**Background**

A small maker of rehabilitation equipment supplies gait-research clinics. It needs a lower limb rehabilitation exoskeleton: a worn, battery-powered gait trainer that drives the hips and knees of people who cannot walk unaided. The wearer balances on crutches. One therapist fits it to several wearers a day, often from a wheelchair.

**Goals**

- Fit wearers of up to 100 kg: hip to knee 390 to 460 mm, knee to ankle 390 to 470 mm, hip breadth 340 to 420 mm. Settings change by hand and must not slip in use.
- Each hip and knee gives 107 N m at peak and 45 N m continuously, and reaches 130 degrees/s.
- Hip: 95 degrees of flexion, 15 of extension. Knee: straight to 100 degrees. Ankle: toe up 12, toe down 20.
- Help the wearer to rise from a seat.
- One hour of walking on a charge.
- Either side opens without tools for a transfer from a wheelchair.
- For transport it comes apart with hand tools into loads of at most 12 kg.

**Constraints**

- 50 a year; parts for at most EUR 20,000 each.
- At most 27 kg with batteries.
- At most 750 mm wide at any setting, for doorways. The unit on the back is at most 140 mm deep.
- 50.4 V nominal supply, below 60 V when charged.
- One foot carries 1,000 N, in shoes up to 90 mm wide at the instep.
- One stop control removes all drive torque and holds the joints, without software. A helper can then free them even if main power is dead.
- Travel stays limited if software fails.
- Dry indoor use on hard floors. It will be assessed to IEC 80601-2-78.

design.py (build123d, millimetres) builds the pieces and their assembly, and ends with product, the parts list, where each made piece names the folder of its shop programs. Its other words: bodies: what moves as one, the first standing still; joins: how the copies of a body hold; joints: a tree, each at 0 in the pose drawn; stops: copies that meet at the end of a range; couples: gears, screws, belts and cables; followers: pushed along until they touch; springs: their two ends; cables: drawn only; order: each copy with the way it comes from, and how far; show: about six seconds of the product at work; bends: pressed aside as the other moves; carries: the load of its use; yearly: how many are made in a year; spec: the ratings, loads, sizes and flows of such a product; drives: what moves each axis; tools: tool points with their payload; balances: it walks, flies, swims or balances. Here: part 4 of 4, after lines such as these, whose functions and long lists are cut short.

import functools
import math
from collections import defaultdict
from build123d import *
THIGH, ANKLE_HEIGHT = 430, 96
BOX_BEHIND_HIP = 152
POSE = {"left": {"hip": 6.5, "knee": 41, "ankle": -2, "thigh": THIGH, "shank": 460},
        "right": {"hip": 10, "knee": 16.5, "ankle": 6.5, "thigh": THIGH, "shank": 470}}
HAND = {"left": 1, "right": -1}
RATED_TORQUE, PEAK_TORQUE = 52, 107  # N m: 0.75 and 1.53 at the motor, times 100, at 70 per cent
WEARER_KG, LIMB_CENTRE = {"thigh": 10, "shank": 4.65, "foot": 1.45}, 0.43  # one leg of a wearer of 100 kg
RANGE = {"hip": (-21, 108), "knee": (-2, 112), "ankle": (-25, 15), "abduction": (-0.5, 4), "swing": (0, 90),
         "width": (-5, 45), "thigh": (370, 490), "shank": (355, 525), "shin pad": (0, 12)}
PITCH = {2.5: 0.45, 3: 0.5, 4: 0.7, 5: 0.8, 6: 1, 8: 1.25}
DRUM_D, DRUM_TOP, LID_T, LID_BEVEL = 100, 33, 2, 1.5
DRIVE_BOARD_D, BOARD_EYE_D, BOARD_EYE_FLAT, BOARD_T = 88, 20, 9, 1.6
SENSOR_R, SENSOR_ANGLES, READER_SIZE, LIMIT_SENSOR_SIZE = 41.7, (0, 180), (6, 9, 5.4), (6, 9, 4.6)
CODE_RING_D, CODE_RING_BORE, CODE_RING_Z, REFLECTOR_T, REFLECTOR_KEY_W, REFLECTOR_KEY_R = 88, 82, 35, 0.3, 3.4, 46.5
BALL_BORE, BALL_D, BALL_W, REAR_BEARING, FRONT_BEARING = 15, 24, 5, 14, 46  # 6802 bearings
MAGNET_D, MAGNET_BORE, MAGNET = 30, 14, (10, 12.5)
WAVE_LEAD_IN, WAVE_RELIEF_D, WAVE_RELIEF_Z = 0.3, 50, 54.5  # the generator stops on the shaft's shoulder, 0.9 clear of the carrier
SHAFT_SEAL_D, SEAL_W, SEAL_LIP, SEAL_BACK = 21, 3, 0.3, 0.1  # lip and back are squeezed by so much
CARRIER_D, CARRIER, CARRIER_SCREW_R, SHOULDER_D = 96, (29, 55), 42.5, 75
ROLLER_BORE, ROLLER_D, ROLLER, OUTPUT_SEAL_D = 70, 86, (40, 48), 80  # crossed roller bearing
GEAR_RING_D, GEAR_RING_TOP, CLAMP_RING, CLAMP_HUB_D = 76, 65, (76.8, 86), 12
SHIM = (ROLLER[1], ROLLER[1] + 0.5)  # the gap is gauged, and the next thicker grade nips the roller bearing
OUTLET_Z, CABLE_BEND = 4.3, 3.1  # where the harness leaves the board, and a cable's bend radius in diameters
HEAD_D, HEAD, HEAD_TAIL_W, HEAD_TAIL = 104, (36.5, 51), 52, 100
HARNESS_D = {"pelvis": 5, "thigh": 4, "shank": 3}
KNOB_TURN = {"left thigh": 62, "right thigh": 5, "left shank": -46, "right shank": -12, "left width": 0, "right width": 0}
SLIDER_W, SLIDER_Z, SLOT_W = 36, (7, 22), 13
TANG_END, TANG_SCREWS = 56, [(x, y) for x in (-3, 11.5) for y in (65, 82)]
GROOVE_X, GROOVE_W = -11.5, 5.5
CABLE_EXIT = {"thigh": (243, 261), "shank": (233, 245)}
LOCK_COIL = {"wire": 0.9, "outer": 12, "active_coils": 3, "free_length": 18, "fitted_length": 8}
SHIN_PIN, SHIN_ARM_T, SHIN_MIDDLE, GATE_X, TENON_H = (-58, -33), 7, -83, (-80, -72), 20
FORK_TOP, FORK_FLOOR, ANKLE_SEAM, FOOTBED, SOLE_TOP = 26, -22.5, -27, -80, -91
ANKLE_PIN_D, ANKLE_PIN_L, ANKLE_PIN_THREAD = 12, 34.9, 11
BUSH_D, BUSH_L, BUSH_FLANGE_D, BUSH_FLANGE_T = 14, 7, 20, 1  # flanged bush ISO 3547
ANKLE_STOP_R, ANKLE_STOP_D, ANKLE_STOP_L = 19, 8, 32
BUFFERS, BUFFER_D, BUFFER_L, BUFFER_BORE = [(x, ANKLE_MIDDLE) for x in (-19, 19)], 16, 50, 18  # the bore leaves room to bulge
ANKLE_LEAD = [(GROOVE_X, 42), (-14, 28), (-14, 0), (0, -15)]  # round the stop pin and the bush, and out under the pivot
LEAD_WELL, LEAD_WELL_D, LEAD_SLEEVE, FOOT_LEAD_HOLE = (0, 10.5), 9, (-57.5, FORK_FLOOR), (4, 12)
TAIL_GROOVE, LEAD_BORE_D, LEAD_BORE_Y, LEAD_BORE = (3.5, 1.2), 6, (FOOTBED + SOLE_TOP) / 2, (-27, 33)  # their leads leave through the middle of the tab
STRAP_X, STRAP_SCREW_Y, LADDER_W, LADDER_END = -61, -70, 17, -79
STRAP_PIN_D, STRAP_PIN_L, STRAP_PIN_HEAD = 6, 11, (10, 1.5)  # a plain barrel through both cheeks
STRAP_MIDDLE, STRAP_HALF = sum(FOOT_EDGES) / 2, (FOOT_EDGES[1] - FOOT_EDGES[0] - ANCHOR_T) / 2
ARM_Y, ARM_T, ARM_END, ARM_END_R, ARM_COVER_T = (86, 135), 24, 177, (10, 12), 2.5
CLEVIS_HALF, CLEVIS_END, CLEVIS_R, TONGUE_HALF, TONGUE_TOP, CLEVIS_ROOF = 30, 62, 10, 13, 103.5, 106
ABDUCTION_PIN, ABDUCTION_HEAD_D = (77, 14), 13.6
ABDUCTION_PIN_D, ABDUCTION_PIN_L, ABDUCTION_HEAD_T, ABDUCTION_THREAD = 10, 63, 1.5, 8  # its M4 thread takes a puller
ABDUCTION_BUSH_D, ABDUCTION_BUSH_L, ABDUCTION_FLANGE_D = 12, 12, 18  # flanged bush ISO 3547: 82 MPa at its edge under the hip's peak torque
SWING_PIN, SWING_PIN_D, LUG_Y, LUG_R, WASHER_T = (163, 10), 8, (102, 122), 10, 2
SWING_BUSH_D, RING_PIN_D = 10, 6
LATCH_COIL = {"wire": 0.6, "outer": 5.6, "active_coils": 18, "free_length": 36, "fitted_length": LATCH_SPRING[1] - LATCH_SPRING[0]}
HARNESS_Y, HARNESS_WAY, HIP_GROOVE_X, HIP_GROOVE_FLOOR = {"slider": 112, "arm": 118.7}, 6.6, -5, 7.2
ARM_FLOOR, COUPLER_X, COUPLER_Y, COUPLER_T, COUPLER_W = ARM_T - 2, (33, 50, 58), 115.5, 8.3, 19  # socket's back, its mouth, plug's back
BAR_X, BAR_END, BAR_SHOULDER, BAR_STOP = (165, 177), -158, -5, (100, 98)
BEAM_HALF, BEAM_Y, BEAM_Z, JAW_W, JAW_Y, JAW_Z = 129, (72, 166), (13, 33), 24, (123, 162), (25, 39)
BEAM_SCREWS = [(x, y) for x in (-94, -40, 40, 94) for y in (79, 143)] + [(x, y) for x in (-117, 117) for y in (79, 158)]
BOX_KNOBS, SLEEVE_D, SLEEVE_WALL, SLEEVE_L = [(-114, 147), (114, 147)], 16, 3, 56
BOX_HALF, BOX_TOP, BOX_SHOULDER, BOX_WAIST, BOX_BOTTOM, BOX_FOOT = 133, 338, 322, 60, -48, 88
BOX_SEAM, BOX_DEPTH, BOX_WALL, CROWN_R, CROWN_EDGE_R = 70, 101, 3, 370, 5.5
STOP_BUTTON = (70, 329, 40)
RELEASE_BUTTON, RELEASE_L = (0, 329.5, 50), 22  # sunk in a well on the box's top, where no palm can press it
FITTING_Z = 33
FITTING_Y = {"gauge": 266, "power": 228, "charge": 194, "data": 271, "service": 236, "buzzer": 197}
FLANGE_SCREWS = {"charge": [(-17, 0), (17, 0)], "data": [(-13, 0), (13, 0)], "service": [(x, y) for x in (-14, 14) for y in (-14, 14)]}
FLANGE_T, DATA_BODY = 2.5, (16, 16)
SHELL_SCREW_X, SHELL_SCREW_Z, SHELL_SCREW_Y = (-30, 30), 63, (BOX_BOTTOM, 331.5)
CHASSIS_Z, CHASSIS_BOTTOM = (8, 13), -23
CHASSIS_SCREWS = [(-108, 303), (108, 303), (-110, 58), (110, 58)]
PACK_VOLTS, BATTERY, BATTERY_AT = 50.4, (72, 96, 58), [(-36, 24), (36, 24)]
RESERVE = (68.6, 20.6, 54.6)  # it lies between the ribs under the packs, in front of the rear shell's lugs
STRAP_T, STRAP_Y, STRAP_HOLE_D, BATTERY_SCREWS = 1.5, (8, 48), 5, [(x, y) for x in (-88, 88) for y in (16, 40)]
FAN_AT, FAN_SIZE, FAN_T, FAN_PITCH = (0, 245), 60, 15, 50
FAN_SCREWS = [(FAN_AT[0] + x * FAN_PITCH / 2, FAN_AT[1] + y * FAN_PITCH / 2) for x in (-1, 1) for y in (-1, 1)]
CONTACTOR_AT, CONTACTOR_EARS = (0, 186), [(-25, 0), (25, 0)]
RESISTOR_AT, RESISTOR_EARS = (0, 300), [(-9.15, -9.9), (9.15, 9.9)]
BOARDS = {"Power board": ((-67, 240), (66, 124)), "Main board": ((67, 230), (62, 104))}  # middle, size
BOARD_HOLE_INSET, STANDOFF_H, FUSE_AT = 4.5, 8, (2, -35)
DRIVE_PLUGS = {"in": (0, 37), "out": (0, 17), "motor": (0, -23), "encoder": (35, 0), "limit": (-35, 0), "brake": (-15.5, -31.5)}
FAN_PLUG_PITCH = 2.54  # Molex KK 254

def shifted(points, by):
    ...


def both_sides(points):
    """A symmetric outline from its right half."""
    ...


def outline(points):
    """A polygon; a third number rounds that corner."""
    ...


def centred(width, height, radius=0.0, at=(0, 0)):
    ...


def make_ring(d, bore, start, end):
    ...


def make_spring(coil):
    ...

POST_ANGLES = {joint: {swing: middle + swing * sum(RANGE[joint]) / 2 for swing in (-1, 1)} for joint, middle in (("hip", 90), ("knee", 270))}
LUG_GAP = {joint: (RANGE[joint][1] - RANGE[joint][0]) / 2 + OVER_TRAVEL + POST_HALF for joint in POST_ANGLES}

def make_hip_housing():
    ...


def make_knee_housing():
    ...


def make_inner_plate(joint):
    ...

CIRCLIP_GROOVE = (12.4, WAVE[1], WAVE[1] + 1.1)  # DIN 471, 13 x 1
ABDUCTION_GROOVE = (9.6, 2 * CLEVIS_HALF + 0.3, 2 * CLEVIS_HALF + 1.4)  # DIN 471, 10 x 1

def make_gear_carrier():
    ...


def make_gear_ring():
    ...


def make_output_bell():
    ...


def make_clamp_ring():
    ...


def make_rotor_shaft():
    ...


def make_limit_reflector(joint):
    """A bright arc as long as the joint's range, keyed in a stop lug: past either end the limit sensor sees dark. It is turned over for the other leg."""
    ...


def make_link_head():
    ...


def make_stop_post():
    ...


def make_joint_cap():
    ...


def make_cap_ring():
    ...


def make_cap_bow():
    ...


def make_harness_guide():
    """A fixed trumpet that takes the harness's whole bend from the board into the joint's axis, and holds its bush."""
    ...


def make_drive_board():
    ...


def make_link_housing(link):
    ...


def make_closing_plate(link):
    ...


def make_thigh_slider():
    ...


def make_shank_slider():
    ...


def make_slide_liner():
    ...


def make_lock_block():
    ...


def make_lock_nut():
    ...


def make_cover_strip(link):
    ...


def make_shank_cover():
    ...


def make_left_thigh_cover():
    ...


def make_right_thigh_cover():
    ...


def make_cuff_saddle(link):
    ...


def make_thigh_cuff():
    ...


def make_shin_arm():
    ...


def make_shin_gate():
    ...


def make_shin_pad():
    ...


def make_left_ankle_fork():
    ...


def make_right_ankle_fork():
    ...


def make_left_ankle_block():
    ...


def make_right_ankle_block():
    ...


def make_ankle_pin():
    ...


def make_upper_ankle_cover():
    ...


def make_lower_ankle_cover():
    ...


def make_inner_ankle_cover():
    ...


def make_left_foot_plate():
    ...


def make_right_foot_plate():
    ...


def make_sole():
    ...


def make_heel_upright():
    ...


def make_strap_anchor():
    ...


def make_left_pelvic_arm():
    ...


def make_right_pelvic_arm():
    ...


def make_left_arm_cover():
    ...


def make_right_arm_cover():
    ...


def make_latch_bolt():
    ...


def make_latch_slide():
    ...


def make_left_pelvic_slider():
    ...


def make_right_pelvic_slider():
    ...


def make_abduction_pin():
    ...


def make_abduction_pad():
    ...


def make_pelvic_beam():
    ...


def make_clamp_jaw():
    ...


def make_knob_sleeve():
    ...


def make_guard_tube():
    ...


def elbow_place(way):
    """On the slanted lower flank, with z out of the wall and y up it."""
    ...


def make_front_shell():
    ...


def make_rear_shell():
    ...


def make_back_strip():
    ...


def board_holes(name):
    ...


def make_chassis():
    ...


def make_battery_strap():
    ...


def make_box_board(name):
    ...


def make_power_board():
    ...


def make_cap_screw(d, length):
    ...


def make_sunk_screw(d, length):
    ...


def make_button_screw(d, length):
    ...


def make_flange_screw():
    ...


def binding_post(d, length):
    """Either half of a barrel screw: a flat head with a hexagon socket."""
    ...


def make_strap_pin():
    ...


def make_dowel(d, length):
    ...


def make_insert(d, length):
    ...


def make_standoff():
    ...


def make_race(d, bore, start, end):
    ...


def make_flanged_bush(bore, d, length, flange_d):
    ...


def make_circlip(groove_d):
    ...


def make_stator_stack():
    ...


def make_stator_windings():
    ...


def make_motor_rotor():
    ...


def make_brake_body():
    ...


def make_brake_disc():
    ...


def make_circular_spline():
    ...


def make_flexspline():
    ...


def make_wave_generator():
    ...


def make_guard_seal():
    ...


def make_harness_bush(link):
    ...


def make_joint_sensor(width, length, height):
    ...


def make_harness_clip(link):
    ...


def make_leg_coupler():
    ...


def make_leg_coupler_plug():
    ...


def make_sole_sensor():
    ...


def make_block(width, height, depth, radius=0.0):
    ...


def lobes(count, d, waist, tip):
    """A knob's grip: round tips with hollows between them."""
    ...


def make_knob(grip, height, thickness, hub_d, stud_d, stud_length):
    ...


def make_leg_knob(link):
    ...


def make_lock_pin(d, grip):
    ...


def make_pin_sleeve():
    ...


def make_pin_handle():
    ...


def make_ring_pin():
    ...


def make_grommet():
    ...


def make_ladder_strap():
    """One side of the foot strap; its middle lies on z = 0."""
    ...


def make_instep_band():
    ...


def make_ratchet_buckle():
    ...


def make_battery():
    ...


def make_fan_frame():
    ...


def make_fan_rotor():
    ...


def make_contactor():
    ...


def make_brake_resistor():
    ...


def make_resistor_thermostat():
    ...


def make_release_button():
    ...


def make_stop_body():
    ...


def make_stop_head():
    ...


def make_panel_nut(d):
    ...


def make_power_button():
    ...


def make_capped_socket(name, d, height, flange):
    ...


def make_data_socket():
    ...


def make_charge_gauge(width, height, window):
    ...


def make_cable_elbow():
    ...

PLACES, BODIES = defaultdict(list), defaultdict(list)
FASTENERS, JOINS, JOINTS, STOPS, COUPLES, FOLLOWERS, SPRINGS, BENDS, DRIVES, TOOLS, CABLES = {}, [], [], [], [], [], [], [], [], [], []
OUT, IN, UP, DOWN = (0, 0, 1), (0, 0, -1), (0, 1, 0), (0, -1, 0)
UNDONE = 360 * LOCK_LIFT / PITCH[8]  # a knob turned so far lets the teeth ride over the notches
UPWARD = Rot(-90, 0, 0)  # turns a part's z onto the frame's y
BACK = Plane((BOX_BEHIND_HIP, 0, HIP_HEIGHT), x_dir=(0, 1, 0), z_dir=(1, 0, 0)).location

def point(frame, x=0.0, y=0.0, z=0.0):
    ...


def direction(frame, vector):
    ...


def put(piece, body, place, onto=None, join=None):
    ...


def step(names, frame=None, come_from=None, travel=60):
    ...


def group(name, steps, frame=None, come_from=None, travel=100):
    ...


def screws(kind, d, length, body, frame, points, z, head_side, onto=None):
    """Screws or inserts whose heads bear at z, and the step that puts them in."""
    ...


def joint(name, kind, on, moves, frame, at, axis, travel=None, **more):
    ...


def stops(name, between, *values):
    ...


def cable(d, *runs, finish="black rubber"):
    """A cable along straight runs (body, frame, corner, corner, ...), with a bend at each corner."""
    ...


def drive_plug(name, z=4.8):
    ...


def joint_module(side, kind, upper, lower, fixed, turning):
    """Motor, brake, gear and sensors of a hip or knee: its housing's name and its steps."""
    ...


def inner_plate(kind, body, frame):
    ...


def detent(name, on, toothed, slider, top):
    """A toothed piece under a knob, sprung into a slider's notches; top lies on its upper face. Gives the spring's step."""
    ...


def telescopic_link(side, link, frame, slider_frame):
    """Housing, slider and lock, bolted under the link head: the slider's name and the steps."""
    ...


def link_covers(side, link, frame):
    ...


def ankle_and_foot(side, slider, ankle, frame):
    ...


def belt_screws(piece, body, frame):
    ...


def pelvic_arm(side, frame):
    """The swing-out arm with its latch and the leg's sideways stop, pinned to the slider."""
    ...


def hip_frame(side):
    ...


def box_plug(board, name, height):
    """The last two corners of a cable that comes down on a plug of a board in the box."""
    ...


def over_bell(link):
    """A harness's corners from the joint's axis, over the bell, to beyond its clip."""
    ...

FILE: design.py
def leg(side):
    hand, pose, hip = HAND[side], POSE[side], hip_frame(side)
    thigh = hip * Rot(0, 0, -hand * pose["hip"])
    knee = thigh * Pos(0, -THIGH, 0)
    shank = knee * Rot(0, 0, hand * pose["knee"])
    ankle = shank * Pos(0, -pose["shank"], 0)
    foot = ankle * Rot(0, 0, -hand * pose["ankle"])
    hanger, knee_body = f"{side} hip drum", f"{side} thigh slider"
    arm_steps = pelvic_arm(side, hip)
    housing, steps = joint_module(side, "hip", hanger, f"{side} thigh", hip, thigh)
    flanks = [hip * Pos(way * (TONGUE_HALF - 0.05), *ABDUCTION_PIN) * Rot(0, 90 * way, 0) for way in (-1, 1)]
    steps[1:1] = [step(put("Abduction bush", hanger, flank, housing, "press"), flank, OUT, 20) for flank in flanks]  # into the bare housing
    steps += [*inner_plate("hip", hanger, hip), *telescopic_link(side, "thigh", thigh, knee)[1], belt_screws("tongue", hanger, hip)]
    steps += group(f"{side} knee module", joint_module(side, "knee", knee_body, f"{side} shank", knee, shank)[1], knee, OUT)
    steps += [screws("Cap screw", 4, 20, knee_body, knee, TANG_SCREWS, 8, IN), *inner_plate("knee", knee_body, knee)]
    slider, shank_steps = telescopic_link(side, "shank", shank, ankle)
    steps += shank_steps + ankle_and_foot(side, slider, ankle, foot) + link_covers(side, "thigh", thigh) + link_covers(side, "shank", shank)

    wrap_x, wrap_z, way_z, groove_z = hand * (BAR_X[1] - 2.8), SWING_PIN[1] + 9.2, 5.1, (LID_T + HIP_GROOVE_FLOOR) / 2
    (bar_y, arm_y), (front, _, rear) = HARNESS_Y.values(), [hand * x for x in COUPLER_X]
    slack, leaves = (-hand * 75, 160), (-hand * 32, bar_y)
    cable(HARNESS_D["pelvis"], ("pelvis", BACK, *box_plug("Power board", f"{side} leg", 70)[::-1], (*slack, 70), (*leaves, 70)),
          (f"{side} pelvic slider", BACK, (*leaves, abs(wrap_x) - BOX_BEHIND_HIP)), (f"{side} pelvic slider", hip, (wrap_x, bar_y, wrap_z)),
          (f"{side} arm", hip, (hand * 138, bar_y, wrap_z), (hand * 118, arm_y, wrap_z), (hand * 76, arm_y, wrap_z), (rear, COUPLER_Y, 15)))
    cable(HARNESS_D["pelvis"], (f"{side} arm", hip, (front, COUPLER_Y, way_z + 1.3), (HIP_GROOVE_X, arm_y - 1, way_z + 0.3)),
          (hanger, hip, (HIP_GROOVE_X, 99, groove_z), (HIP_GROOVE_X, 49, groove_z), drive_plug("in", groove_z)))
    into_axis = drive_plug("out", OUTLET_Z), (0, 0, OUTLET_Z)
    rise, bed = THIGH - CABLE_EXIT["thigh"][1] + 3, SLIDER_Z[0] + 2.5
    cable(HARNESS_D["thigh"], (hanger, hip, *into_axis),
          (f"{side} thigh", thigh, *over_bell("thigh"), (17, -140, 45), (17, -rise - 40, 43), (GROOVE_X, -rise - 40, 43)),
          (knee_body, thigh, (GROOVE_X, -rise, 41), (GROOVE_X, -rise, bed)),
          (knee_body, knee, (GROOVE_X, 84, bed), (GROOVE_X, 68, 4.8), (GROOVE_X, 54, 4.8), (DRIVE_PLUGS["in"][0], 43, 4.8), drive_plug("in")))
    rise, bed = pose["shank"] - CABLE_EXIT["shank"][1] + 2, SLIDER_Z[0] + 1.8
    cable(HARNESS_D["shank"], (knee_body, knee, *into_axis),
          (f"{side} shank", shank, *over_bell("shank"), (10, -150, 40), (10, -rise - 45, 37), (GROOVE_X, -rise - 45, 37)),
          (f"{side} shank slider", shank, (GROOVE_X, -rise, 37), (GROOVE_X, -rise, bed)), (f"{side} shank slider", ankle, *[(*at, bed) for at in ANKLE_LEAD]),
          (f"{side} foot", foot, *[(LEAD_WELL[0], y, LEAD_WELL[1]) for y in (ANKLE_SEAM, -68)], (LEAD_WELL[0], -68, 21)))
    number = len(PLACES["Thigh cuff"])
    for limb, carrier, at in (("thigh", f"Thigh cuff-{number}", point(thigh, 0, -LIMB_CENTRE * THIGH, SHIN_MIDDLE)),
                              ("shank", f"Shin arm-{number}", point(shank, 0, -LIMB_CENTRE * pose["shank"], SHIN_MIDDLE)),
                              ("foot", f"{side.title()} foot plate-1", point(foot, hand * STRAP_X, FOOTBED, STRAP_MIDDLE))):
        TOOLS.append({"on": carrier, "at": at, "payload_kg": WEARER_KG[limb]})
    hinge = hip * Pos(-hand * CLEVIS_HALF, *ABDUCTION_PIN) * Rot(0, 90 * hand, 0)
    pin = put("Abduction pin", f"{side} arm", hinge, f"{side.title()} pelvic arm-1", "press")
    clip = put("Abduction circlip", f"{side} arm", hinge * Pos(0, 0, ABDUCTION_GROOVE[1]), pin, "snap")
    return [*arm_steps, *group(f"{side} leg", steps, hip, DOWN, 60), step(pin, hinge, IN, 70), step(clip, hinge, OUT, 10)]

def back_box():
    body, face, (stop_x, stop_y, stop_z) = "pelvis", CHASSIS_Z[1], STOP_BUTTON
    reserve_y = BOX_BOTTOM + BOX_WALL + RESERVE[1] / 2
    chassis, beam = [put(piece, body, BACK) for piece in ("Chassis", "Pelvic beam")]
    shell, lid = [put(piece, body, BACK * Rot(0, 0, 90)) for piece in ("Front shell", "Rear shell")]

    def on_chassis(piece, at):
        return put(piece, body, BACK * Pos(*at, face))

    inside = [step(chassis), step(beam, BACK, OUT), screws("Sunk screw", 5, 16, body, BACK, BEAM_SCREWS, CHASSIS_Z[0], IN),
              step([on_chassis("Fan frame", FAN_AT), on_chassis("Fan rotor", FAN_AT)], BACK, OUT), screws("Cap screw", 4, 20, body, BACK, FAN_SCREWS, face + FAN_T, OUT),
              step([on_chassis("Contactor", CONTACTOR_AT), on_chassis("Brake resistor", RESISTOR_AT), on_chassis("Resistor thermostat", RESISTOR_AT)], BACK, OUT),
              screws("Cap screw", 4, 8, body, BACK, shifted(CONTACTOR_EARS, CONTACTOR_AT), face + 3, OUT),
              screws("Cap screw", 3, 8, body, BACK, shifted(RESISTOR_EARS, RESISTOR_AT), face + 3, OUT)]
    for name, (at, _) in BOARDS.items():
        places = shifted(board_holes(name), at)
        inside += [step([on_chassis("Standoff", p) for p in places], BACK, OUT), step(put(name, body, BACK * Pos(*at, face + STANDOFF_H)), BACK, OUT),
                   screws("Cap screw", 3, 6, body, BACK, places, face + STANDOFF_H + BOARD_T, OUT)]
    steps = [step(shell), screws("Insert", 4, 5, body, BACK, CHASSIS_SCREWS, CHASSIS_Z[0], OUT, shell), *group("chassis set", inside, BACK, OUT),
             screws("Cap screw", 4, 10, body, BACK, CHASSIS_SCREWS, face, OUT), *[step(on_chassis("Battery", at), BACK, OUT, 80) for at in BATTERY_AT],
             step(put("Reserve battery", body, BACK * Pos(0, reserve_y, BOX_WALL)), BACK, OUT, 80),
             step(on_chassis("Battery strap", (0, 0)), BACK, OUT, 80), screws("Cap screw", 4, 6, body, BACK, BATTERY_SCREWS, face + STRAP_T, OUT)]

    def in_flank(way, name):
        return BACK * Pos(way * BOX_HALF, FITTING_Y[name], FITTING_Z) * Rot(0, 90 * way, 0)

    stop = BACK * Pos(STOP_BUTTON) * UPWARD
    for pieces, place, thread, wall, depth in (
            (["Stop button body", "Stop button head"], stop, 16, 4, 34), (["Power button"], in_flank(-1, "power"), 19, BOX_WALL, 24),
            (["Release button"], BACK * Pos(RELEASE_BUTTON) * UPWARD, 16, BOX_WALL, RELEASE_L),
            (["Cable elbow"], BACK * elbow_place(-1), 20, BOX_WALL, 9), (["Cable elbow"], BACK * elbow_place(1), 20, BOX_WALL, 9)):
        nut = put(f"Panel nut M{thread}", body, place * Pos(0, 0, -wall - 3) * Rot(0, 0, 30))
        steps += [step([put(piece, body, place) for piece in pieces], place, OUT), {"put": [nut], "path": [direction(place, (0, 0, -depth)), direction(BACK, (0, 0, BOX_SEAM))]}]
    steps.append(step(put("Charge gauge", body, in_flank(-1, "gauge"), shell, "snap"), in_flank(-1, "gauge"), OUT))
    for piece, way, name in (("Charging socket", -1, "charge"), ("Data socket", 1, "data"), ("Service socket", 1, "service")):
        place = in_flank(way, name)
        steps += [step(put(piece, body, place), place, OUT), step([put("Flange screw", body, place * Pos(*at, FLANGE_T)) for at in FLANGE_SCREWS[name]], place, OUT, 40)]

    knobs = []
    for (side, hand), (x, y) in zip(HAND.items(), BOX_KNOBS):
        frame, sliding, knob = hip_frame(side), f"{side} pelvic slider", f"{side} width knob"
        slider, jaw = put(f"{side.title()} pelvic slider", sliding, frame), put("Clamp jaw", f"{side} width lock", BACK * Pos(x, 0, 0))
        end_stop = screws("Cap screw", 6, 16, body, BACK, [(-hand * BAR_STOP[0], BAR_STOP[1])], BEAM_Z[1], OUT)
        steps += [step(slider, frame, OUT, 130), end_stop, step(jaw, BACK, OUT), detent(f"{side} width", body, jaw, slider, BACK * Pos(x, y, JAW_Z[1]))]
        grip = put("Width knob", knob, BACK * Pos(x, y, JAW_Z[1] + SLEEVE_L) * Rot(0, 0, KNOB_TURN[f"{side} width"]))
        knobs += group(f"{knob} set", [step(grip), step(put("Knob sleeve", knob, BACK * Pos(x, y, JAW_Z[1]), grip, "glue"), BACK, IN, 90)], BACK, OUT)
        joint(knob, "screw", body, knob, BACK, (x, y, JAW_Z[0]), OUT, (0, 9 * 360), pitch=PITCH[8], comes_out=True)
        joint(f"{side} width", "slide", body, sliding, frame, (hand * sum(BAR_X) / 2, sum(ARM_Y) / 2, -80), OUT, RANGE["width"], after={knob: UNDONE}, holds_by=[jaw, slider])
        stops(f"{side} width", [slider, *end_stop["put"]], *RANGE["width"])

    lugs, upward = [(x, -SHELL_SCREW_Z) for x in SHELL_SCREW_X], BACK * UPWARD
    steps += group("rear shell set", [step(lid), screws("Insert", 3, 6, body, upward, lugs, BOX_BOTTOM + BOX_WALL + 0.3, IN, lid),
                                      screws("Insert", 3, 6, body, upward, lugs, SHELL_SCREW_Y[1] - 2.2, OUT, lid),
                                      step(put("Back strip", body, BACK, lid, "glue"), BACK, OUT)], BACK, OUT)
    steps += [screws("Button screw", 3, 8, body, upward, lugs, y, side) for y, side in zip(SHELL_SCREW_Y, (IN, OUT))]

    def wire(d, *corners, finish="black rubber"):
        cable(d, (body, BACK, *corners), finish=finish)

    def from_flank(way, name, depth, height):
        x, y = BOX_HALF - depth, FITTING_Y[name]
        return (way * x, y, FITTING_Z), (way * (x - 9), y, FITTING_Z), (way * (x - 9), y, height)

    def beside(corners, dx=0.0, dy=0.0):
        return [(x + dx, y + dy, z) for x, y, z in corners]

    pack_top, (relay_x, relay_y) = face + BATTERY[2], CONTACTOR_AT
    for x, dx, colour in ((-60, -3.6, "black"), (50, 3.6, "red")):
        wire(3.2, (x, 58, pack_top), (x, 58, 82), *beside(box_plug("Power board", "battery", 82), dx), finish=f"{colour} plastic")
    for side, (x, _) in zip(HAND, BATTERY_AT):  # thermistors
        height = 78 + HAND[side] * 2
        wire(1.6, (x, 66, pack_top), (x, 66, height), *box_plug("Main board", f"{side} pack", height))
    wire(3.2, (-14, 58, pack_top), (-14, 58, 82), (14, 58, 82), (14, 58, pack_top))
    for way in (-1, 1):
        wire(3.2, (relay_x + 9 * way, relay_y + 6, face + 38), (relay_x + 9 * way, relay_y + 6, 63), *beside(box_plug("Power board", "contactor", 63), 2.5 * way), finish="red plastic")
        wire(2, (24 * way, RESISTOR_AT[1], face + 8), (31 * way, RESISTOR_AT[1], face + 8), (31 * way, RESISTOR_AT[1], 46 + 3 * way), *beside(box_plug("Power board", "resistor", 46 + 3 * way), 2 * way))
        wire(1.2, (-20 + way, FAN_AT[1] + 28, face + FAN_T), (-20 + way, FAN_AT[1] + 28, 42), *beside(box_plug("Power board", "fan", 42), dy=-way * FAN_PLUG_PITCH / 2))
    # the contactor's coil is fed through the resistor's thermostat
    coil = [[(relay_x + x, relay_y - 8, z) for z in (face + 38, top)] for x, top in ((-9, 57), (9, 70))]
    thermostat = [[(x, RESISTOR_AT[1] - y, z) for y, z in ((11, face + 17.5), (19, face + 17.5), (19, 70))] for x in (-4, 4)]
    wire(1.5, *thermostat[0], *beside(box_plug("Power board", "coil", 70), -1))
    wire(1.5, *thermostat[1], *coil[1][::-1])
    wire(1.5, *coil[0], *beside(box_plug("Power board", "coil", 57), 1))
    # the reserve reaches the brakes through the release button and the contact that a pressed stop button closes
    release_x, release_y, release_z = RELEASE_BUTTON
    release = [[(release_x + x, release_y - RELEASE_L - y, release_z) for y in (0, 18)] for x in (-3, 3)]
    closer = [[(stop_x + x, stop_y - y, stop_z) for y in (34, 43)] for x in (-4.5, 4.5)]
    wire(3, (-15, reserve_y + 5, BOX_WALL + RESERVE[2]), (-15, reserve_y + 5, 80), (-75, 40, 80), (-88, 165, 80), *box_plug("Power board", "reserve", 70))
    wire(1.6, *release[0], *beside(box_plug("Power board", "release", 56), -1), finish="red plastic")
    wire(1.6, *release[1], *closer[0][::-1], finish="red plastic")
    wire(1.6, *closer[1], (*closer[1][1][:2], 76), *beside(box_plug("Power board", "release", 76), 1), finish="red plastic")
    wire(3, (stop_x, stop_y - 34, stop_z), (stop_x, stop_y - 45, stop_z), (stop_x, stop_y - 45, 64), *box_plug("Power board", "stop", 64))
    wire(4, *box_plug("Main board", "supply", 52)[::-1], *box_plug("Power board", "main", 52))
    for name, depth in (("gauge", 18), ("power", 24), ("charge", 18)):
        wire(2.6, *from_flank(-1, name, depth, 54), *box_plug("Power board", name, 54))
    for name in ("data", "service"):
        wire(2.6, *from_flank(1, name, 18, 54), *box_plug("Main board", name, 54))
    for side, hand in HAND.items():
        elbow = elbow_place(-hand)
        turn = point(elbow, z=-18)
        wire(2.6, point(elbow, z=-9), turn, (*turn[:2], 54), (-hand * 85, 100, 54), *box_plug("Main board", f"{side} crutch", 54))
    return steps + knobs


ORDER = back_box() + leg("left") + leg("right")


def copies(piece, part):
    return [place * part for place in PLACES[piece]]


def made(name, material, finish, **more):
    return name, {"folder": name.lower().replace(" ", "_"), "material": material, "finish": finish, **more}


def bought(name, what, material, finish, grams, *threads):
    listed = [{"male": male, "d": d, "pitch": pitch, "from": [0, 0, start], "to": [0, 0, end]} for male, d, pitch, start, end in threads]
    return name, {"bought": what, "material": material, "finish": finish, "grams": grams, **({"threads": listed} if listed else {})}


def gait(left, right, seconds):
    """A move to the hip, knee and ankle angles of both legs."""
    return {"move": {f"{side} {name}": angle - POSE[side][name] for side, angles in (("left", left), ("right", right))
                     for name, angle in zip(("hip", "knee", "ankle"), angles)}, "seconds": seconds}


AL7075, AL6061, AL5052, STAINLESS, STEEL = "aluminium 7075-T6", "aluminium 6061-T6", "aluminium 5052-H32", "stainless steel 303", "alloy steel 42CrMo4"
ANODISED, GLOSS, GOLD = "#1c1c1f anodised", "#1c1c1f paint", "#e6dfae paint"
MOTOR = "frameless torque motor 70 x 10, bore 40, 0.75 N m, 2.3 peak, 48 V 7.2 A, three AWG 20 tails a phase"
GEAR = "high-torque strain wave reducer, cup set size 20, 100 to 1, 52 N m, 107 peak, boss for 8 x M5, rigid wave generator with bore 13 H6 and two flats 12 across"
BRAKE_UNIT = "slim spring-applied brake 1.5 N m, 24 V to open, 7 V 1.5 W to hold, hub bore 17 with two flats, 58 x 12"
ROLLERS = "slim crossed roller bearing 70 x 86 x 8, static 19 kN"
BINDING = "foot binding strap with two ratchet buckles and ladders"
BALL_LOCK = "ball lock pin 8 x 50, long sleeve and wing handle, stainless, 28 kN double shear"
STOP_UNIT = "emergency stop switch for a 16 mm hole, low tapered twist knob, two NC contacts and one NO, 5 A"
FAN = "axial fan 60 x 60 x 15, 12 V 1.6 W"
COUPLER_PAIR = "latching wire-to-wire connector pair, Micro-Fit 3.0, 2 x 6 ways, keyed, 5 A a contact"
RESISTOR_UNIT = "aluminium-housed braking resistor 15 ohm, 25 W, with NC thermostat 80 C, manual reset"
HEEL_STRIKE, MID_STANCE, PUSH_OFF, MID_SWING, SEATED = (26, 8, -8), (10, 17, 7), (-14, 14, 0), (38, 72, 8), (88, 92, 4)

if __name__ == "__main__":
    assembly = Compound(children=[
        *copies("Front shell", make_front_shell()),  # Front shell
        *copies("Rear shell", make_rear_shell()),  # Rear shell
        *copies("Back strip", make_back_strip()),  # Back strip
        *copies("Chassis", make_chassis()),  # Chassis
        *copies("Battery strap", make_battery_strap()),  # Battery strap
        *copies("Power board", make_power_board()),  # Power board
        *copies("Main board", make_box_board("Main board")),  # Main board
        *copies("Pelvic beam", make_pelvic_beam()),  # Pelvic beam
        *copies("Clamp jaw", make_clamp_jaw()),  # Clamp jaw
        *copies("Knob sleeve", make_knob_sleeve()),  # Knob sleeve
        *copies("Left pelvic slider", make_left_pelvic_slider()),  # Left pelvic slider
        *copies("Right pelvic slider", make_right_pelvic_slider()),  # Right pelvic slider
        *copies("Left pelvic arm", make_left_pelvic_arm()),  # Left pelvic arm
        *copies("Right pelvic arm", make_right_pelvic_arm()),  # Right pelvic arm
        *copies("Left arm cover", make_left_arm_cover()),  # Left arm cover
        *copies("Right arm cover", make_right_arm_cover()),  # Right arm cover
        *copies("Latch bolt", make_latch_bolt()),  # Latch bolt
        *copies("Latch slide", make_latch_slide()),  # Latch slide
        *copies("Latch spring", make_spring(LATCH_COIL)),  # Latch spring
        *copies("Abduction pad", make_abduction_pad()),  # Abduction pad
        *copies("Abduction pin", make_abduction_pin()),  # Abduction pin
        *copies("Hip housing", make_hip_housing()),  # Hip housing
        *copies("Knee housing", make_knee_housing()),  # Knee housing
        *copies("Hip inner plate", make_inner_plate("hip")),  # Hip inner plate
        *copies("Knee inner plate", make_inner_plate("knee")),  # Knee inner plate
        *copies("Rotor shaft", make_rotor_shaft()),  # Rotor shaft
        *copies("Gear carrier", make_gear_carrier()),  # Gear carrier
        *copies("Gear ring", make_gear_ring()),  # Gear ring
        *copies("Output bell", make_output_bell()),  # Output bell
        *copies("Clamp ring", make_clamp_ring()),  # Clamp ring
        *copies("Guard tube", make_guard_tube()),  # Guard tube
        *copies("Harness guide", make_harness_guide()),  # Harness guide
        *copies("Hip limit reflector", make_limit_reflector("hip")),  # Hip limit reflector
        *copies("Knee limit reflector", make_limit_reflector("knee")),  # Knee limit reflector
        *copies("Link head", make_link_head()),  # Link head
        *copies("Stop post", make_stop_post()),  # Stop post
        *copies("Drive board", make_drive_board()),  # Drive board
        *copies("Joint cap", make_joint_cap()),  # Joint cap
        *copies("Cap ring", make_cap_ring()),  # Cap ring
        *copies("Cap bow", make_cap_bow()),  # Cap bow
        *copies("Thigh housing", make_link_housing("thigh")),  # Thigh housing
        *copies("Shank housing", make_link_housing("shank")),  # Shank housing
        *copies("Thigh closing plate", make_closing_plate("thigh")),  # Thigh closing plate
        *copies("Shank closing plate", make_closing_plate("shank")),  # Shank closing plate
        *copies("Thigh slider", make_thigh_slider()),  # Thigh slider
        *copies("Shank slider", make_shank_slider()),  # Shank slider
        *copies("Slide liner", make_slide_liner()),  # Slide liner
        *copies("Lock block", make_lock_block()),  # Lock block
        *copies("Lock nut", make_lock_nut()),  # Lock nut
        *copies("Lock spring", make_spring(LOCK_COIL)),  # Lock spring
        *copies("Left thigh cover", make_left_thigh_cover()),  # Left thigh cover
        *copies("Right thigh cover", make_right_thigh_cover()),  # Right thigh cover
        *copies("Shank cover", make_shank_cover()),  # Shank cover
        *copies("Thigh strip", make_cover_strip("thigh")),  # Thigh strip
        *copies("Shank strip", make_cover_strip("shank")),  # Shank strip
        *copies("Thigh cuff saddle", make_cuff_saddle("thigh")),  # Thigh cuff saddle
        *copies("Shank cuff saddle", make_cuff_saddle("shank")),  # Shank cuff saddle
        *copies("Thigh cuff", make_thigh_cuff()),  # Thigh cuff
        *copies("Shin arm", make_shin_arm()),  # Shin arm
        *copies("Shin gate", make_shin_gate()),  # Shin gate
        *copies("Shin pad", make_shin_pad()),  # Shin pad
        *copies("Left ankle fork", make_left_ankle_fork()),  # Left ankle fork
        *copies("Right ankle fork", make_right_ankle_fork()),  # Right ankle fork
        *copies("Left ankle block", make_left_ankle_block()),  # Left ankle block
        *copies("Right ankle block", make_right_ankle_block()),  # Right ankle block
        *copies("Ankle pin", make_ankle_pin()),  # Ankle pin
        *copies("Upper ankle cover", make_upper_ankle_cover()),  # Upper ankle cover
        *copies("Lower ankle cover", make_lower_ankle_cover()),  # Lower ankle cover
        *copies("Inner ankle cover", make_inner_ankle_cover()),  # Inner ankle cover
        *copies("Left foot plate", make_left_foot_plate()),  # Left foot plate
        *copies("Right foot plate", make_right_foot_plate()),  # Right foot plate
        *copies("Sole", make_sole()),  # Sole
        *copies("Heel upright", make_heel_upright()),  # Heel upright
        *copies("Strap anchor", make_strap_anchor()),  # Strap anchor
        *copies("Stator stack", make_stator_stack()),  # Stator stack
        *copies("Stator windings", make_stator_windings()),  # Stator windings
        *copies("Motor rotor", make_motor_rotor()),  # Motor rotor
        *copies("Circular spline", make_circular_spline()),  # Circular spline
        *copies("Flexspline", make_flexspline()),  # Flexspline
        *copies("Wave generator", make_wave_generator()),  # Wave generator
        *copies("Brake body", make_brake_body()),  # Brake body
        *copies("Brake disc", make_brake_disc()),  # Brake disc
        *copies("Rotor bearing inner ring", make_race(17.9, BALL_BORE, 0, BALL_W)),  # Rotor bearing inner ring
        *copies("Rotor bearing outer ring", make_race(BALL_D, 18.1, 0, BALL_W)),  # Rotor bearing outer ring
        *copies("Output bearing inner ring", make_race(77.9, ROLLER_BORE, *ROLLER)),  # Output bearing inner ring
        *copies("Output bearing outer ring", make_race(ROLLER_D, 78.1, *ROLLER)),  # Output bearing outer ring
        *copies("Shaft seal", make_ring(SHAFT_SEAL_D + 2 * SEAL_BACK, BALL_BORE - 2 * SEAL_LIP, WAVE_RELIEF_Z - SEAL_W, WAVE_RELIEF_Z)),  # Shaft seal
        *copies("Output seal", make_ring(OUTPUT_SEAL_D + 2 * SEAL_BACK, SHOULDER_D - 2 * SEAL_LIP, HEAD[0] + 0.2, HEAD[0] + 0.2 + SEAL_W)),  # Output seal
        *copies("Guard seal", make_guard_seal()),  # Guard seal
        *copies("Harness bush", make_harness_bush("thigh")),  # Harness bush
        *copies("Lead bush", make_harness_bush("shank")),  # Lead bush
        *copies("Inner shim", make_ring(GEAR_RING_D, ROLLER_BORE + 0.2, *SHIM)),  # Inner shim
        *copies("Outer shim", make_ring(ROLLER_D - 0.2, 80, *SHIM)),  # Outer shim
        *copies("Rotor encoder magnet", make_ring(MAGNET_D, MAGNET_BORE, *MAGNET)),  # Rotor encoder magnet
        *copies("Joint encoder ring", make_race(CODE_RING_D, CODE_RING_BORE, CODE_RING_Z, HEAD[0])),  # Joint encoder ring
        *copies("Joint encoder reader", make_joint_sensor(*READER_SIZE)),  # Joint encoder reader
        *copies("Limit sensor", make_joint_sensor(*LIMIT_SENSOR_SIZE)),  # Limit sensor
        *copies("Circlip", make_circlip(CIRCLIP_GROOVE[0])),  # Circlip
        *copies("Thigh harness clip", make_harness_clip("thigh")),  # Thigh harness clip
        *copies("Shank harness clip", make_harness_clip("shank")),  # Shank harness clip
        *copies("Thigh knob", make_leg_knob("thigh")),  # Thigh knob
        *copies("Shank knob", make_leg_knob("shank")),  # Shank knob
        *copies("Width knob", make_knob(lobes(3, 63, 32, 8), 30, 14, 20, 8, 80)),  # Width knob
        *copies("Shin knob", make_knob(lobes(5, 32, 25, 4), 22, 9, 12, 6, 14)),  # Shin knob
        *copies("Swing pin", make_lock_pin(SWING_PIN_D, ARM_Y[1] - ARM_Y[0])),  # Swing pin
        *copies("Swing pin sleeve", make_pin_sleeve()),  # Swing pin sleeve
        *copies("Swing pin handle", make_pin_handle()),  # Swing pin handle
        *copies("Ring pin", make_ring_pin()),  # Ring pin
        *copies("Swing bush", make_race(SWING_BUSH_D, SWING_PIN_D + 0.05, *LUG_Y)),  # Swing bush
        *copies("Thrust washer", make_ring(2 * LUG_R, SWING_PIN_D + 0.2, 0, WASHER_T)),  # Thrust washer
        *copies("Leg coupler", make_leg_coupler()),  # Leg coupler
        *copies("Leg coupler plug", make_leg_coupler_plug()),  # Leg coupler plug
        *copies("Abduction bush", make_flanged_bush(ABDUCTION_PIN_D, ABDUCTION_BUSH_D, ABDUCTION_BUSH_L, ABDUCTION_FLANGE_D)),  # Abduction bush
        *copies("Abduction circlip", make_circlip(ABDUCTION_GROOVE[0])),  # Abduction circlip
        *copies("Grommet", make_grommet()),  # Grommet
        *copies("Ankle bush", make_flanged_bush(ANKLE_PIN_D, BUSH_D, BUSH_L, BUSH_FLANGE_D)),  # Ankle bush
        *copies("Ankle spring", make_dowel(BUFFER_D, BUFFER_L)),  # Ankle spring
        *copies("Lead sleeve", make_ring(LEAD_WELL_D - 0.1, 7, *LEAD_SLEEVE)),  # Lead sleeve
        *copies("Ankle washer", make_ring(15, 5.3, 0, 1.2)),  # Ankle washer
        *copies("Sole sensor", make_sole_sensor()),  # Sole sensor
        *copies("Lead plug", make_dowel(LEAD_BORE_D + 2 * SEAL_BACK, LEAD_BORE_D)),  # Lead plug
        *copies("Sole amplifier", make_block(17, 16, 9, 2)),  # Sole amplifier
        *copies("Instep band", make_instep_band()),  # Instep band
        *copies("Ladder strap", make_ladder_strap()),  # Ladder strap
        *copies("Ratchet buckle", make_ratchet_buckle()),  # Ratchet buckle
        *copies("Battery", make_battery()),  # Battery
        *copies("Fan frame", make_fan_frame()),  # Fan frame
        *copies("Fan rotor", make_fan_rotor()),  # Fan rotor
        *copies("Contactor", make_contactor()),  # Contactor
        *copies("Brake resistor", make_brake_resistor()),  # Brake resistor
        *copies("Resistor thermostat", make_resistor_thermostat()),  # Resistor thermostat
        *copies("Reserve battery", make_block(*RESERVE, 2)),  # Reserve battery
        *copies("Release button", make_release_button()),  # Release button
        *copies("Stop button body", make_stop_body()),  # Stop button body
        *copies("Stop button head", make_stop_head()),  # Stop button head
        *copies("Power button", make_power_button()),  # Power button
        *copies("Charging socket", make_capped_socket("charge", 19, 16, outline(both_sides([(0, -16.5, 13), (27, 0, 5), (0, 16.5, 13)])))),  # Charging socket
        *copies("Service socket", make_capped_socket("service", 24, 26, centred(36, 36, 4))),  # Service socket
        *copies("Charge gauge", make_charge_gauge(34, 18, (30, 14, 0.3))),  # Charge gauge
        *copies("Data socket", make_data_socket()),  # Data socket
        *copies("Cable elbow", make_cable_elbow()),  # Cable elbow
        *copies("Panel nut M16", make_panel_nut(16)),  # Panel nut M16
        *copies("Panel nut M19", make_panel_nut(19)),  # Panel nut M19
        *copies("Panel nut M20", make_panel_nut(20)),  # Panel nut M20
        *copies("Standoff", make_standoff()),  # Standoff
        *copies("Strap pin", make_strap_pin()),  # Strap pin
        *copies("Strap screw", binding_post(4, 7)),  # Strap screw
        *copies("Flange screw", make_flange_screw()),  # Flange screw
        *copies("Dowel 5x20", make_dowel(5, 20)),  # Dowel 5x20
        *copies("Dowel 8x32", make_dowel(ANKLE_STOP_D, ANKLE_STOP_L)),  # Dowel 8x32
        *copies("Button screw M3x8", make_button_screw(3, 8)),  # Button screw M3x8
        *copies("Button screw M3x10", make_button_screw(3, 10)),  # Button screw M3x10
        *copies("Cap screw M2.5x6", make_cap_screw(2.5, 6)),  # Cap screw M2.5x6
        *copies("Cap screw M2.5x12", make_cap_screw(2.5, 12)),  # Cap screw M2.5x12
        *copies("Cap screw M3x6", make_cap_screw(3, 6)),  # Cap screw M3x6
        *copies("Cap screw M3x8", make_cap_screw(3, 8)),  # Cap screw M3x8
        *copies("Cap screw M3x10", make_cap_screw(3, 10)),  # Cap screw M3x10
        *copies("Cap screw M3x12", make_cap_screw(3, 12)),  # Cap screw M3x12
        *copies("Cap screw M3x16", make_cap_screw(3, 16)),  # Cap screw M3x16
        *copies("Cap screw M3x35", make_cap_screw(3, 35)),  # Cap screw M3x35
        *copies("Cap screw M4x6", make_cap_screw(4, 6)),  # Cap screw M4x6
        *copies("Cap screw M4x8", make_cap_screw(4, 8)),  # Cap screw M4x8
        *copies("Cap screw M4x10", make_cap_screw(4, 10)),  # Cap screw M4x10
        *copies("Cap screw M4x12", make_cap_screw(4, 12)),  # Cap screw M4x12
        *copies("Cap screw M4x16", make_cap_screw(4, 16)),  # Cap screw M4x16
        *copies("Cap screw M4x20", make_cap_screw(4, 20)),  # Cap screw M4x20
        *copies("Cap screw M4x25", make_cap_screw(4, 25)),  # Cap screw M4x25
        *copies("Cap screw M5x10", make_cap_screw(5, 10)),  # Cap screw M5x10
        *copies("Cap screw M5x12", make_cap_screw(5, 12)),  # Cap screw M5x12
        *copies("Cap screw M5x70", make_cap_screw(5, 70)),  # Cap screw M5x70
        *copies("Cap screw M6x16", make_cap_screw(6, 16)),  # Cap screw M6x16
        *copies("Cap screw M6x25", make_cap_screw(6, 25)),  # Cap screw M6x25
        *copies("Insert M3x6", make_insert(3, 6)),  # Insert M3x6
        *copies("Insert M4x5", make_insert(4, 5)),  # Insert M4x5
        *copies("Insert M6x7", make_insert(6, 7)),  # Insert M6x7
        *copies("Sunk screw M2.5x8", make_sunk_screw(2.5, 8)),  # Sunk screw M2.5x8
        *copies("Sunk screw M3x8", make_sunk_screw(3, 8)),  # Sunk screw M3x8
        *copies("Sunk screw M4x10", make_sunk_screw(4, 10)),  # Sunk screw M4x10
        *copies("Sunk screw M4x12", make_sunk_screw(4, 12)),  # Sunk screw M4x12
        *copies("Sunk screw M5x16", make_sunk_screw(5, 16)),  # Sunk screw M5x16
    ])

product = {
    "name": "Lower limb rehabilitation exoskeleton",
    "yearly": 50,
    "pieces": dict([
        made("Front shell", "PETG", "#303033 paint"),
        made("Rear shell", "PETG", GLOSS),
        made("Back strip", "ABS", GOLD),
        made("Chassis", AL6061, ANODISED),
        made("Battery strap", AL5052, "aluminium"),
        made("Power board", "FR4", "black plastic"),
        made("Main board", "FR4", "black plastic"),
        made("Pelvic beam", AL7075, ANODISED),
        made("Clamp jaw", AL7075, ANODISED),
        made("Knob sleeve", AL6061, ANODISED),
        made("Left pelvic slider", AL7075, ANODISED),
        made("Right pelvic slider", AL7075, ANODISED),
        made("Left pelvic arm", AL7075, ANODISED),
        made("Right pelvic arm", AL7075, ANODISED),
        made("Left arm cover", AL6061, ANODISED),
        made("Right arm cover", AL6061, ANODISED),
        made("Latch bolt", STEEL, "blackened steel"),
        made("Latch slide", AL7075, ANODISED),
        made("Latch spring", "stainless steel 304", "stainless steel"),
        made("Abduction pad", "rubber NBR", "black rubber"),
        made("Abduction pin", STEEL, "blackened steel"),
        made("Hip housing", AL7075, ANODISED),
        made("Knee housing", AL7075, ANODISED),
        made("Hip inner plate", AL6061, ANODISED),
        made("Knee inner plate", AL6061, ANODISED),
        made("Rotor shaft", STAINLESS, "stainless steel"),
        made("Gear carrier", AL7075, "aluminium"),
        made("Gear ring", AL7075, "aluminium"),
        made("Output bell", AL7075, "aluminium"),
        made("Clamp ring", STAINLESS, "stainless steel"),
        made("Guard tube", "stainless steel 304", "stainless steel"),
        made("Harness guide", "PA12", "white plastic"),
        made("Hip limit reflector", "stainless steel 304", "stainless steel"),
        made("Knee limit reflector", "stainless steel 304", "stainless steel"),
        made("Link head", AL7075, ANODISED),
        made("Stop post", STEEL, "blackened steel"),
        made("Drive board", "FR4", "green plastic"),
        made("Joint cap", "PA12", GLOSS),
        made("Cap ring", "ABS", GOLD),
        made("Cap bow", "ABS", "#e8e8e8 paint"),
        made("Thigh housing", AL7075, ANODISED),
        made("Shank housing", AL7075, ANODISED),
        made("Thigh closing plate", AL6061, ANODISED),
        made("Shank closing plate", AL6061, ANODISED),
        made("Thigh slider", AL7075, ANODISED),
        made("Shank slider", AL7075, ANODISED),
        made("Slide liner", "acetal (POM)", "white plastic"),
        made("Lock block", STEEL, "blackened steel"),
        made("Lock nut", STEEL, "blackened steel"),
        made("Lock spring", "stainless steel 304", "stainless steel"),
        made("Left thigh cover", "PA12", GLOSS),
        made("Right thigh cover", "PA12", GLOSS),
        made("Shank cover", "PA12", GLOSS),
        made("Thigh strip", "PA12", GOLD),
        made("Shank strip", "PA12", GOLD),
        made("Thigh cuff saddle", AL6061, ANODISED),
        made("Shank cuff saddle", AL6061, ANODISED),
        made("Thigh cuff", AL7075, ANODISED),
        made("Shin arm", AL7075, ANODISED),
        made("Shin gate", AL7075, ANODISED),
        made("Shin pad", "PA12", GLOSS),
        made("Left ankle fork", AL7075, ANODISED),
        made("Right ankle fork", AL7075, ANODISED),
        made("Left ankle block", AL7075, ANODISED),
        made("Right ankle block", AL7075, ANODISED),
        made("Ankle pin", STAINLESS, "stainless steel"),
        made("Upper ankle cover", "PA12", GLOSS),
        made("Lower ankle cover", "PA12", GLOSS),
        made("Inner ankle cover", "PA12", GLOSS),
        made("Left foot plate", AL7075, ANODISED),
        made("Right foot plate", AL7075, ANODISED),
        made("Sole", "rubber NR", "black rubber"),
        made("Heel upright", AL5052, ANODISED),
        made("Strap anchor", "PA12", GLOSS),
        bought("Stator stack", MOTOR, "laminated silicon steel", "steel", 89),
        bought("Stator windings", MOTOR, "copper, potted", "copper", 103),
        bought("Motor rotor", MOTOR, "steel ring with neodymium magnets", "nickel", 72),
        bought("Circular spline", GEAR, "cast iron", "grey steel", 130),
        bought("Flexspline", GEAR, "alloy steel", "bright steel", 56),
        bought("Wave generator", GEAR, "bearing steel", "bright steel", 80),
        bought("Brake body", BRAKE_UNIT, "mild steel S235", "zinc steel", 160),
        bought("Brake disc", BRAKE_UNIT, "steel hub, disc with linings", "blackened steel", 22),
        ("Rotor bearing inner ring", {"bought": "BEARING 6802"}),
        ("Rotor bearing outer ring", {"bought": "BEARING 6802"}),
        bought("Output bearing inner ring", ROLLERS, "bearing steel", "ground steel", 52),
        bought("Output bearing outer ring", ROLLERS, "bearing steel", "ground steel", 58),

        bought("Shaft seal", "shaft seal ring 15 x 21 x 3, NBR", "rubber NBR", "black rubber", 1),
        bought("Output seal", "rotary seal ring 75 x 80 x 3, NBR", "rubber NBR", "black rubber", 2),
        bought("Guard seal", "V-ring for shafts of 6.5 to 8 mm, NBR", "rubber NBR", "black rubber", 0.2),
        bought("Harness bush", "slit rubber cable bush 4 x 8 x 5 for a 7 mm hole, NBR", "rubber NBR", "black rubber", 0.2),
        bought("Lead bush", "slit rubber cable bush 3 x 8 x 5 for a 7 mm hole, NBR", "rubber NBR", "black rubber", 0.2),
        bought("Inner shim", "shim ring 70.2 x 76, graded 0.40 to 0.70 in steps of 0.02", "stainless steel 304", "stainless steel", 2.6),
        bought("Outer shim", "shim ring 80 x 85.8, graded 0.40 to 0.70 in steps of 0.02", "stainless steel 304", "stainless steel", 3),
        bought("Rotor encoder magnet", "ring magnet 30 x 14 x 2.5, magnetised across", "neodymium", "nickel", 10),
        bought("Joint encoder ring", "magnetic code ring 82 H7 x 88 x 1.5, absolute", "stainless steel 430", "blackened steel", 8),
        bought("Joint encoder reader", "absolute magnetic encoder read head, 17 bit, 3.3 V, with pilot 5 and foot for 2 x M2.5", "pbt", "black plastic", 1),
        bought("Limit sensor", "reflective optical sensor module, 3.3 V, with pilot 5 and foot for 2 x M2.5", "pbt", "black plastic", 1),
        bought("Circlip", "shaft circlip DIN 471 13 x 1", "spring steel", "blackened steel", 0.6),
        bought("Thigh harness clip", "nylon P-clip 4 mm, 10 wide, M4, black", "pa6", "black plastic", 0.55),
        bought("Shank harness clip", "nylon P-clip 3 mm, 10 wide, M4, black", "pa6", "black plastic", 0.5),
        bought("Thigh knob", "three-lobe knob 58, long hub, stud M8 x 25", "pa6, steel stud", "black plastic", 55, (True, 8, PITCH[8], 0, -25)),
        bought("Shank knob", "three-lobe knob 58, stud M8 x 25", "pa6, steel stud", "black plastic", 48, (True, 8, PITCH[8], 0, -25)),
        bought("Width knob", "three-lobe knob 63, stud M8 x 80", "pa6, steel stud", "black plastic", 65, (True, 8, PITCH[8], 0, -80)),
        bought("Shin knob", "star knob 32, stud M6 x 14", "pa6, steel stud", "black plastic", 14, (True, 6, PITCH[6], 0, -14)),
        bought("Swing pin", BALL_LOCK, "stainless steel 304", "stainless steel", 23),
        bought("Swing pin sleeve", BALL_LOCK, "aluminium", "#e8901e paint", 7),
        bought("Swing pin handle", BALL_LOCK, "pa6", "black plastic", 3),
        bought("Ring pin", "detent pin 6 x 45 with ring, hardened stainless, 34 kN double shear", "stainless steel 17-4 PH", "stainless steel", 25),
        bought("Swing bush", "hardened steel liner bush 8 x 10 x 20", "hardened steel, 60 HRC", "ground steel", 4.3),
        bought("Thrust washer", "nylon thrust washer 8.2 x 20 x 2", "pa6", "white plastic", 0.6),
        bought("Leg coupler", COUPLER_PAIR, "pbt, copper", "black plastic", 3),
        bought("Leg coupler plug", COUPLER_PAIR, "pbt, copper", "black plastic", 2),
        bought("Abduction bush", "flanged composite bush 10 x 12 x 12, flange 18", "mild steel strip with sintered bronze and PTFE lining", "tin-plated steel", 4.2),
        bought("Abduction circlip", "shaft circlip DIN 471 10 x 1", "spring steel", "blackened steel", 0.45),
        bought("Grommet", "closed rubber grommet for a 10 mm hole", "rubber", "black rubber", 1),
        bought("Ankle bush", "flanged composite bush 12 x 14 x 7, flange 20", "mild steel strip with sintered bronze and PTFE lining", "tin-plated steel", 3.35),
        bought("Ankle spring", "elastomer spring 16 x 50, polyurethane rubber 90 Shore A", "rubber", "black rubber", 12),
        bought("Lead sleeve", "nylon sleeve 7 x 9 x 35", "pa6", "black plastic", 1),
        bought("Ankle washer", "large washer ISO 7093 M5", "stainless steel 304", "stainless steel", 1.4),
        bought("Sole sensor", "force-sensing resistor film, round 18.3 x 0.5, short tail with leads, 450 N", "PET", "black plastic", 0.25),
        bought("Lead plug", "rubber blanking plug for a 6 mm hole, 6 long", "rubber EPDM", "black rubber", 0.2),
        bought("Sole amplifier", "potted two-channel force sensor amplifier with CAN, 12 V", "pbt", "black plastic", 4),
        bought("Instep band", BINDING, "TPU", "black plastic", 38),
        bought("Ladder strap", BINDING, "TPU", "black plastic", 6),
        bought("Ratchet buckle", BINDING, "pa6", "black plastic", 16),
        bought("Battery", "lithium-ion battery pack 25.2 V 5.7 Ah, 30 A, with protection board and thermistor, rated for two in series", "lithium-ion cells", "blue plastic", 720),
        bought("Fan frame", FAN, "pbt, glass-filled", "black plastic", 24),
        bought("Fan rotor", FAN, "pbt, glass-filled", "dark grey plastic", 17),
        bought("Contactor", "DC contactor 60 V 40 A, coil 12 V 2 W", "pbt, copper", "black plastic", 90),
        bought("Brake resistor", RESISTOR_UNIT, "aluminium", "brass", 14),
        bought("Resistor thermostat", RESISTOR_UNIT, "bakelite, steel", "black plastic", 3),
        bought("Reserve battery", "lithium-ion backup battery 25.2 V 0.35 Ah, 5 A, with protection board, thermistor and its own charger for 12 V", "lithium-ion cells", "blue plastic", 100),
        bought("Release button", "flush momentary push button switch 16 mm, IP65, 36 V 5 A", "aluminium", "black plastic", 10, (True, 16, 1, 0, -10)),
        bought("Stop button body", STOP_UNIT, "pa6", "black plastic", 10, (True, 16, 1, 0, -12)),
        bought("Stop button head", STOP_UNIT, "pa6", "red plastic", 6),
        bought("Power button", "latching metal push button switch 19 mm, 60 V 3 A", "stainless steel 304", "chrome", 22, (True, 19, 1, 0, -12)),
        bought("Charging socket", "circular charging socket 19 mm with flange and cap, 3 pins, 60 V 5 A", "zinc", "chrome", 30),
        bought("Service socket", "circular service socket 24 mm with flange and cap, 6 pins", "zinc", "chrome", 50),
        bought("Charge gauge", "snap-in battery charge gauge, LCD, 12 to 60 V", "ABS", "dark grey plastic", 12),
        bought("Data socket", "USB-B panel socket with flange", "ABS", "chrome", 10),
        bought("Cable elbow", "90 degree elbow socket M20 for a crutch control lead", "pa6", "black plastic", 25, (True, 20, 1, 0, -9)),
        bought("Panel nut M16", "panel nut M16 x 1", "brass", "nickel", 3, (False, 16, 1, 0, 3)),
        bought("Panel nut M19", "panel nut M19 x 1", "brass", "nickel", 4, (False, 19, 1, 0, 3)),
        bought("Panel nut M20", "panel nut M20 x 1", "brass", "nickel", 4, (False, 20, 1, 0, 3)),
        bought("Standoff", "hexagon standoff M3 x 8, male and female", "brass", "brass", 1.7, (True, 3, PITCH[3], 0, -5), (False, 3, PITCH[3], STANDOFF_H, 2)),
        bought("Strap pin", "sleeve nut M4, plain barrel 6 x 11, flat head 10 with hexagon socket, stainless", "stainless steel 304", "blackened steel", 2.4, (False, 4, PITCH[4], -STRAP_PIN_L, -2)),
        bought("Strap screw", "binding screw M4 x 7, flat head 10 with hexagon socket, stainless", "stainless steel 304", "blackened steel", 1.5, (True, 4, PITCH[4], 0, -7)),
        ("Flange screw", {"bought": "TAPPING 2.2x6.5", "finish": "blackened steel"}),
        bought("Dowel 5x20", "hardened dowel pin 5 m6 x 20, steel, ISO 8734", "hardened steel, 60 HRC", "ground steel", 3.1),
        bought("Dowel 8x32", "hardened dowel pin 8 m6 x 32, steel, ISO 8734", "hardened steel, 60 HRC", "blackened steel", 12.6),
        *FASTENERS.items()]),
    "bodies": BODIES,
    "joins": JOINS,
    "joints": JOINTS,  # buttons, fan and buckles move inside their bought units and have no joint here
    "stops": STOPS,
    "couples": COUPLES,
    "followers": FOLLOWERS,
    "springs": SPRINGS,
    "bends": BENDS,
    "drives": DRIVES,
    "tools": TOOLS,
    "balances": True,
    # Rails
    #   50.4 V (58.8 charged), 30 A peak: two packs in series, 2.5 mm2 leads, blade fuse in a holder on the power board.
    #   Drive rail, 50.4 V: precharged through 200 ohm, then fed by the contactor, which a charger's plug holds open; a 15 A fuse for each leg.
    #   12 V, 1 A, after the power button: converter on the power board, for coil, fan and the logic of all boards.
    #   RUN, 12 V: feeds every gate driver and a switch in series with every brake coil.
    #   3.3 V: a regulator on each board.
    #   FREE, 25.2 V, 3 A: from the reserve battery, which the 12 V keeps charged, through a 4 A fuse on the power board.
    # Stop button: one contact drops the contactor, the other cuts RUN, so the motors lose their torque and all brakes close without software.
    # Brake release: with the stop button in, its third contact arms the release button. While a helper holds that, FREE opens all four brakes,
    #   without packs, main fuses or software, and the joints are moved by hand against their gears; let go, they lock again.
    # Brake resistor: a 1.5 A slow fuse of its own, and its thermostat drops the contactor.
    # Consumers; the harnesses are thin-wall ETFE cores in a braid, and lie as loose cores where they twist in a joint's axis
    #   Hip drive board: 5 mm harness (6 x 0.5 mm2, 6 x 0.14 for 12 V, RUN, CAN and each brake's FREE) through slider, leg coupler, arm and tongue; 14 A peak.
    #   Knee drive board: 4 mm harness (4 x 0.34 mm2, 6 x 0.08) from a 7 A fuse on the hip's board; its four small plugs pass the guard tube.
    #   Motors: nine AWG 20 tails from the bridge on their joint's board; 15 A peak is 5 A a contact, measured to 29 A, and at most 7 A from the rail.
    #   Brakes, 150 N m at each hip and knee: two leads from the board's brake output, pulsed from the drive rail through a 0.5 A fuse.
    #   Rotor encoder: a chip on the drive board. Joint encoder: a flat lead. Limit sensor: a 1.6 mm lead.
    #   Sole sensors: a lead from each to the amplifier in the ankle, and a 3 mm lead through the knee's axis to its board.
    #   Fan, brake resistor, gauge, power, stop and release buttons, reserve battery, and the charging socket behind its diode: plugs on the power board.
    #   Data socket, service socket, the packs' thermistors and the crutch controls' elbows: plugs on the main board.
    "cables": CABLES,  # silicone beds the harnesses in the sliders' grooves; it and their plugs are left undrawn
    # Screws in metal get threadlocker, each gear its grease, and each bell's flange a sealant; they are no pieces here
    "order": ORDER,
    "show": [gait(MID_SWING, MID_STANCE, 0.6), gait(HEEL_STRIKE, PUSH_OFF, 0.7), gait(MID_STANCE, MID_SWING, 0.7), gait(PUSH_OFF, HEEL_STRIKE, 0.7),
             gait(MID_SWING, MID_STANCE, 0.7), gait(SEATED, SEATED, 1.4), gait(POSE["left"].values(), POSE["right"].values(), 1.4)],
    "carries": [{"on": ["Right foot plate-1"], "newtons": 1000}],
    "spec": {"grams": 24300, "volts": PACK_VOLTS,
             "loads": [{"joint": drive["joint"], "newton_metres": PEAK_TORQUE} for drive in DRIVES]},
}
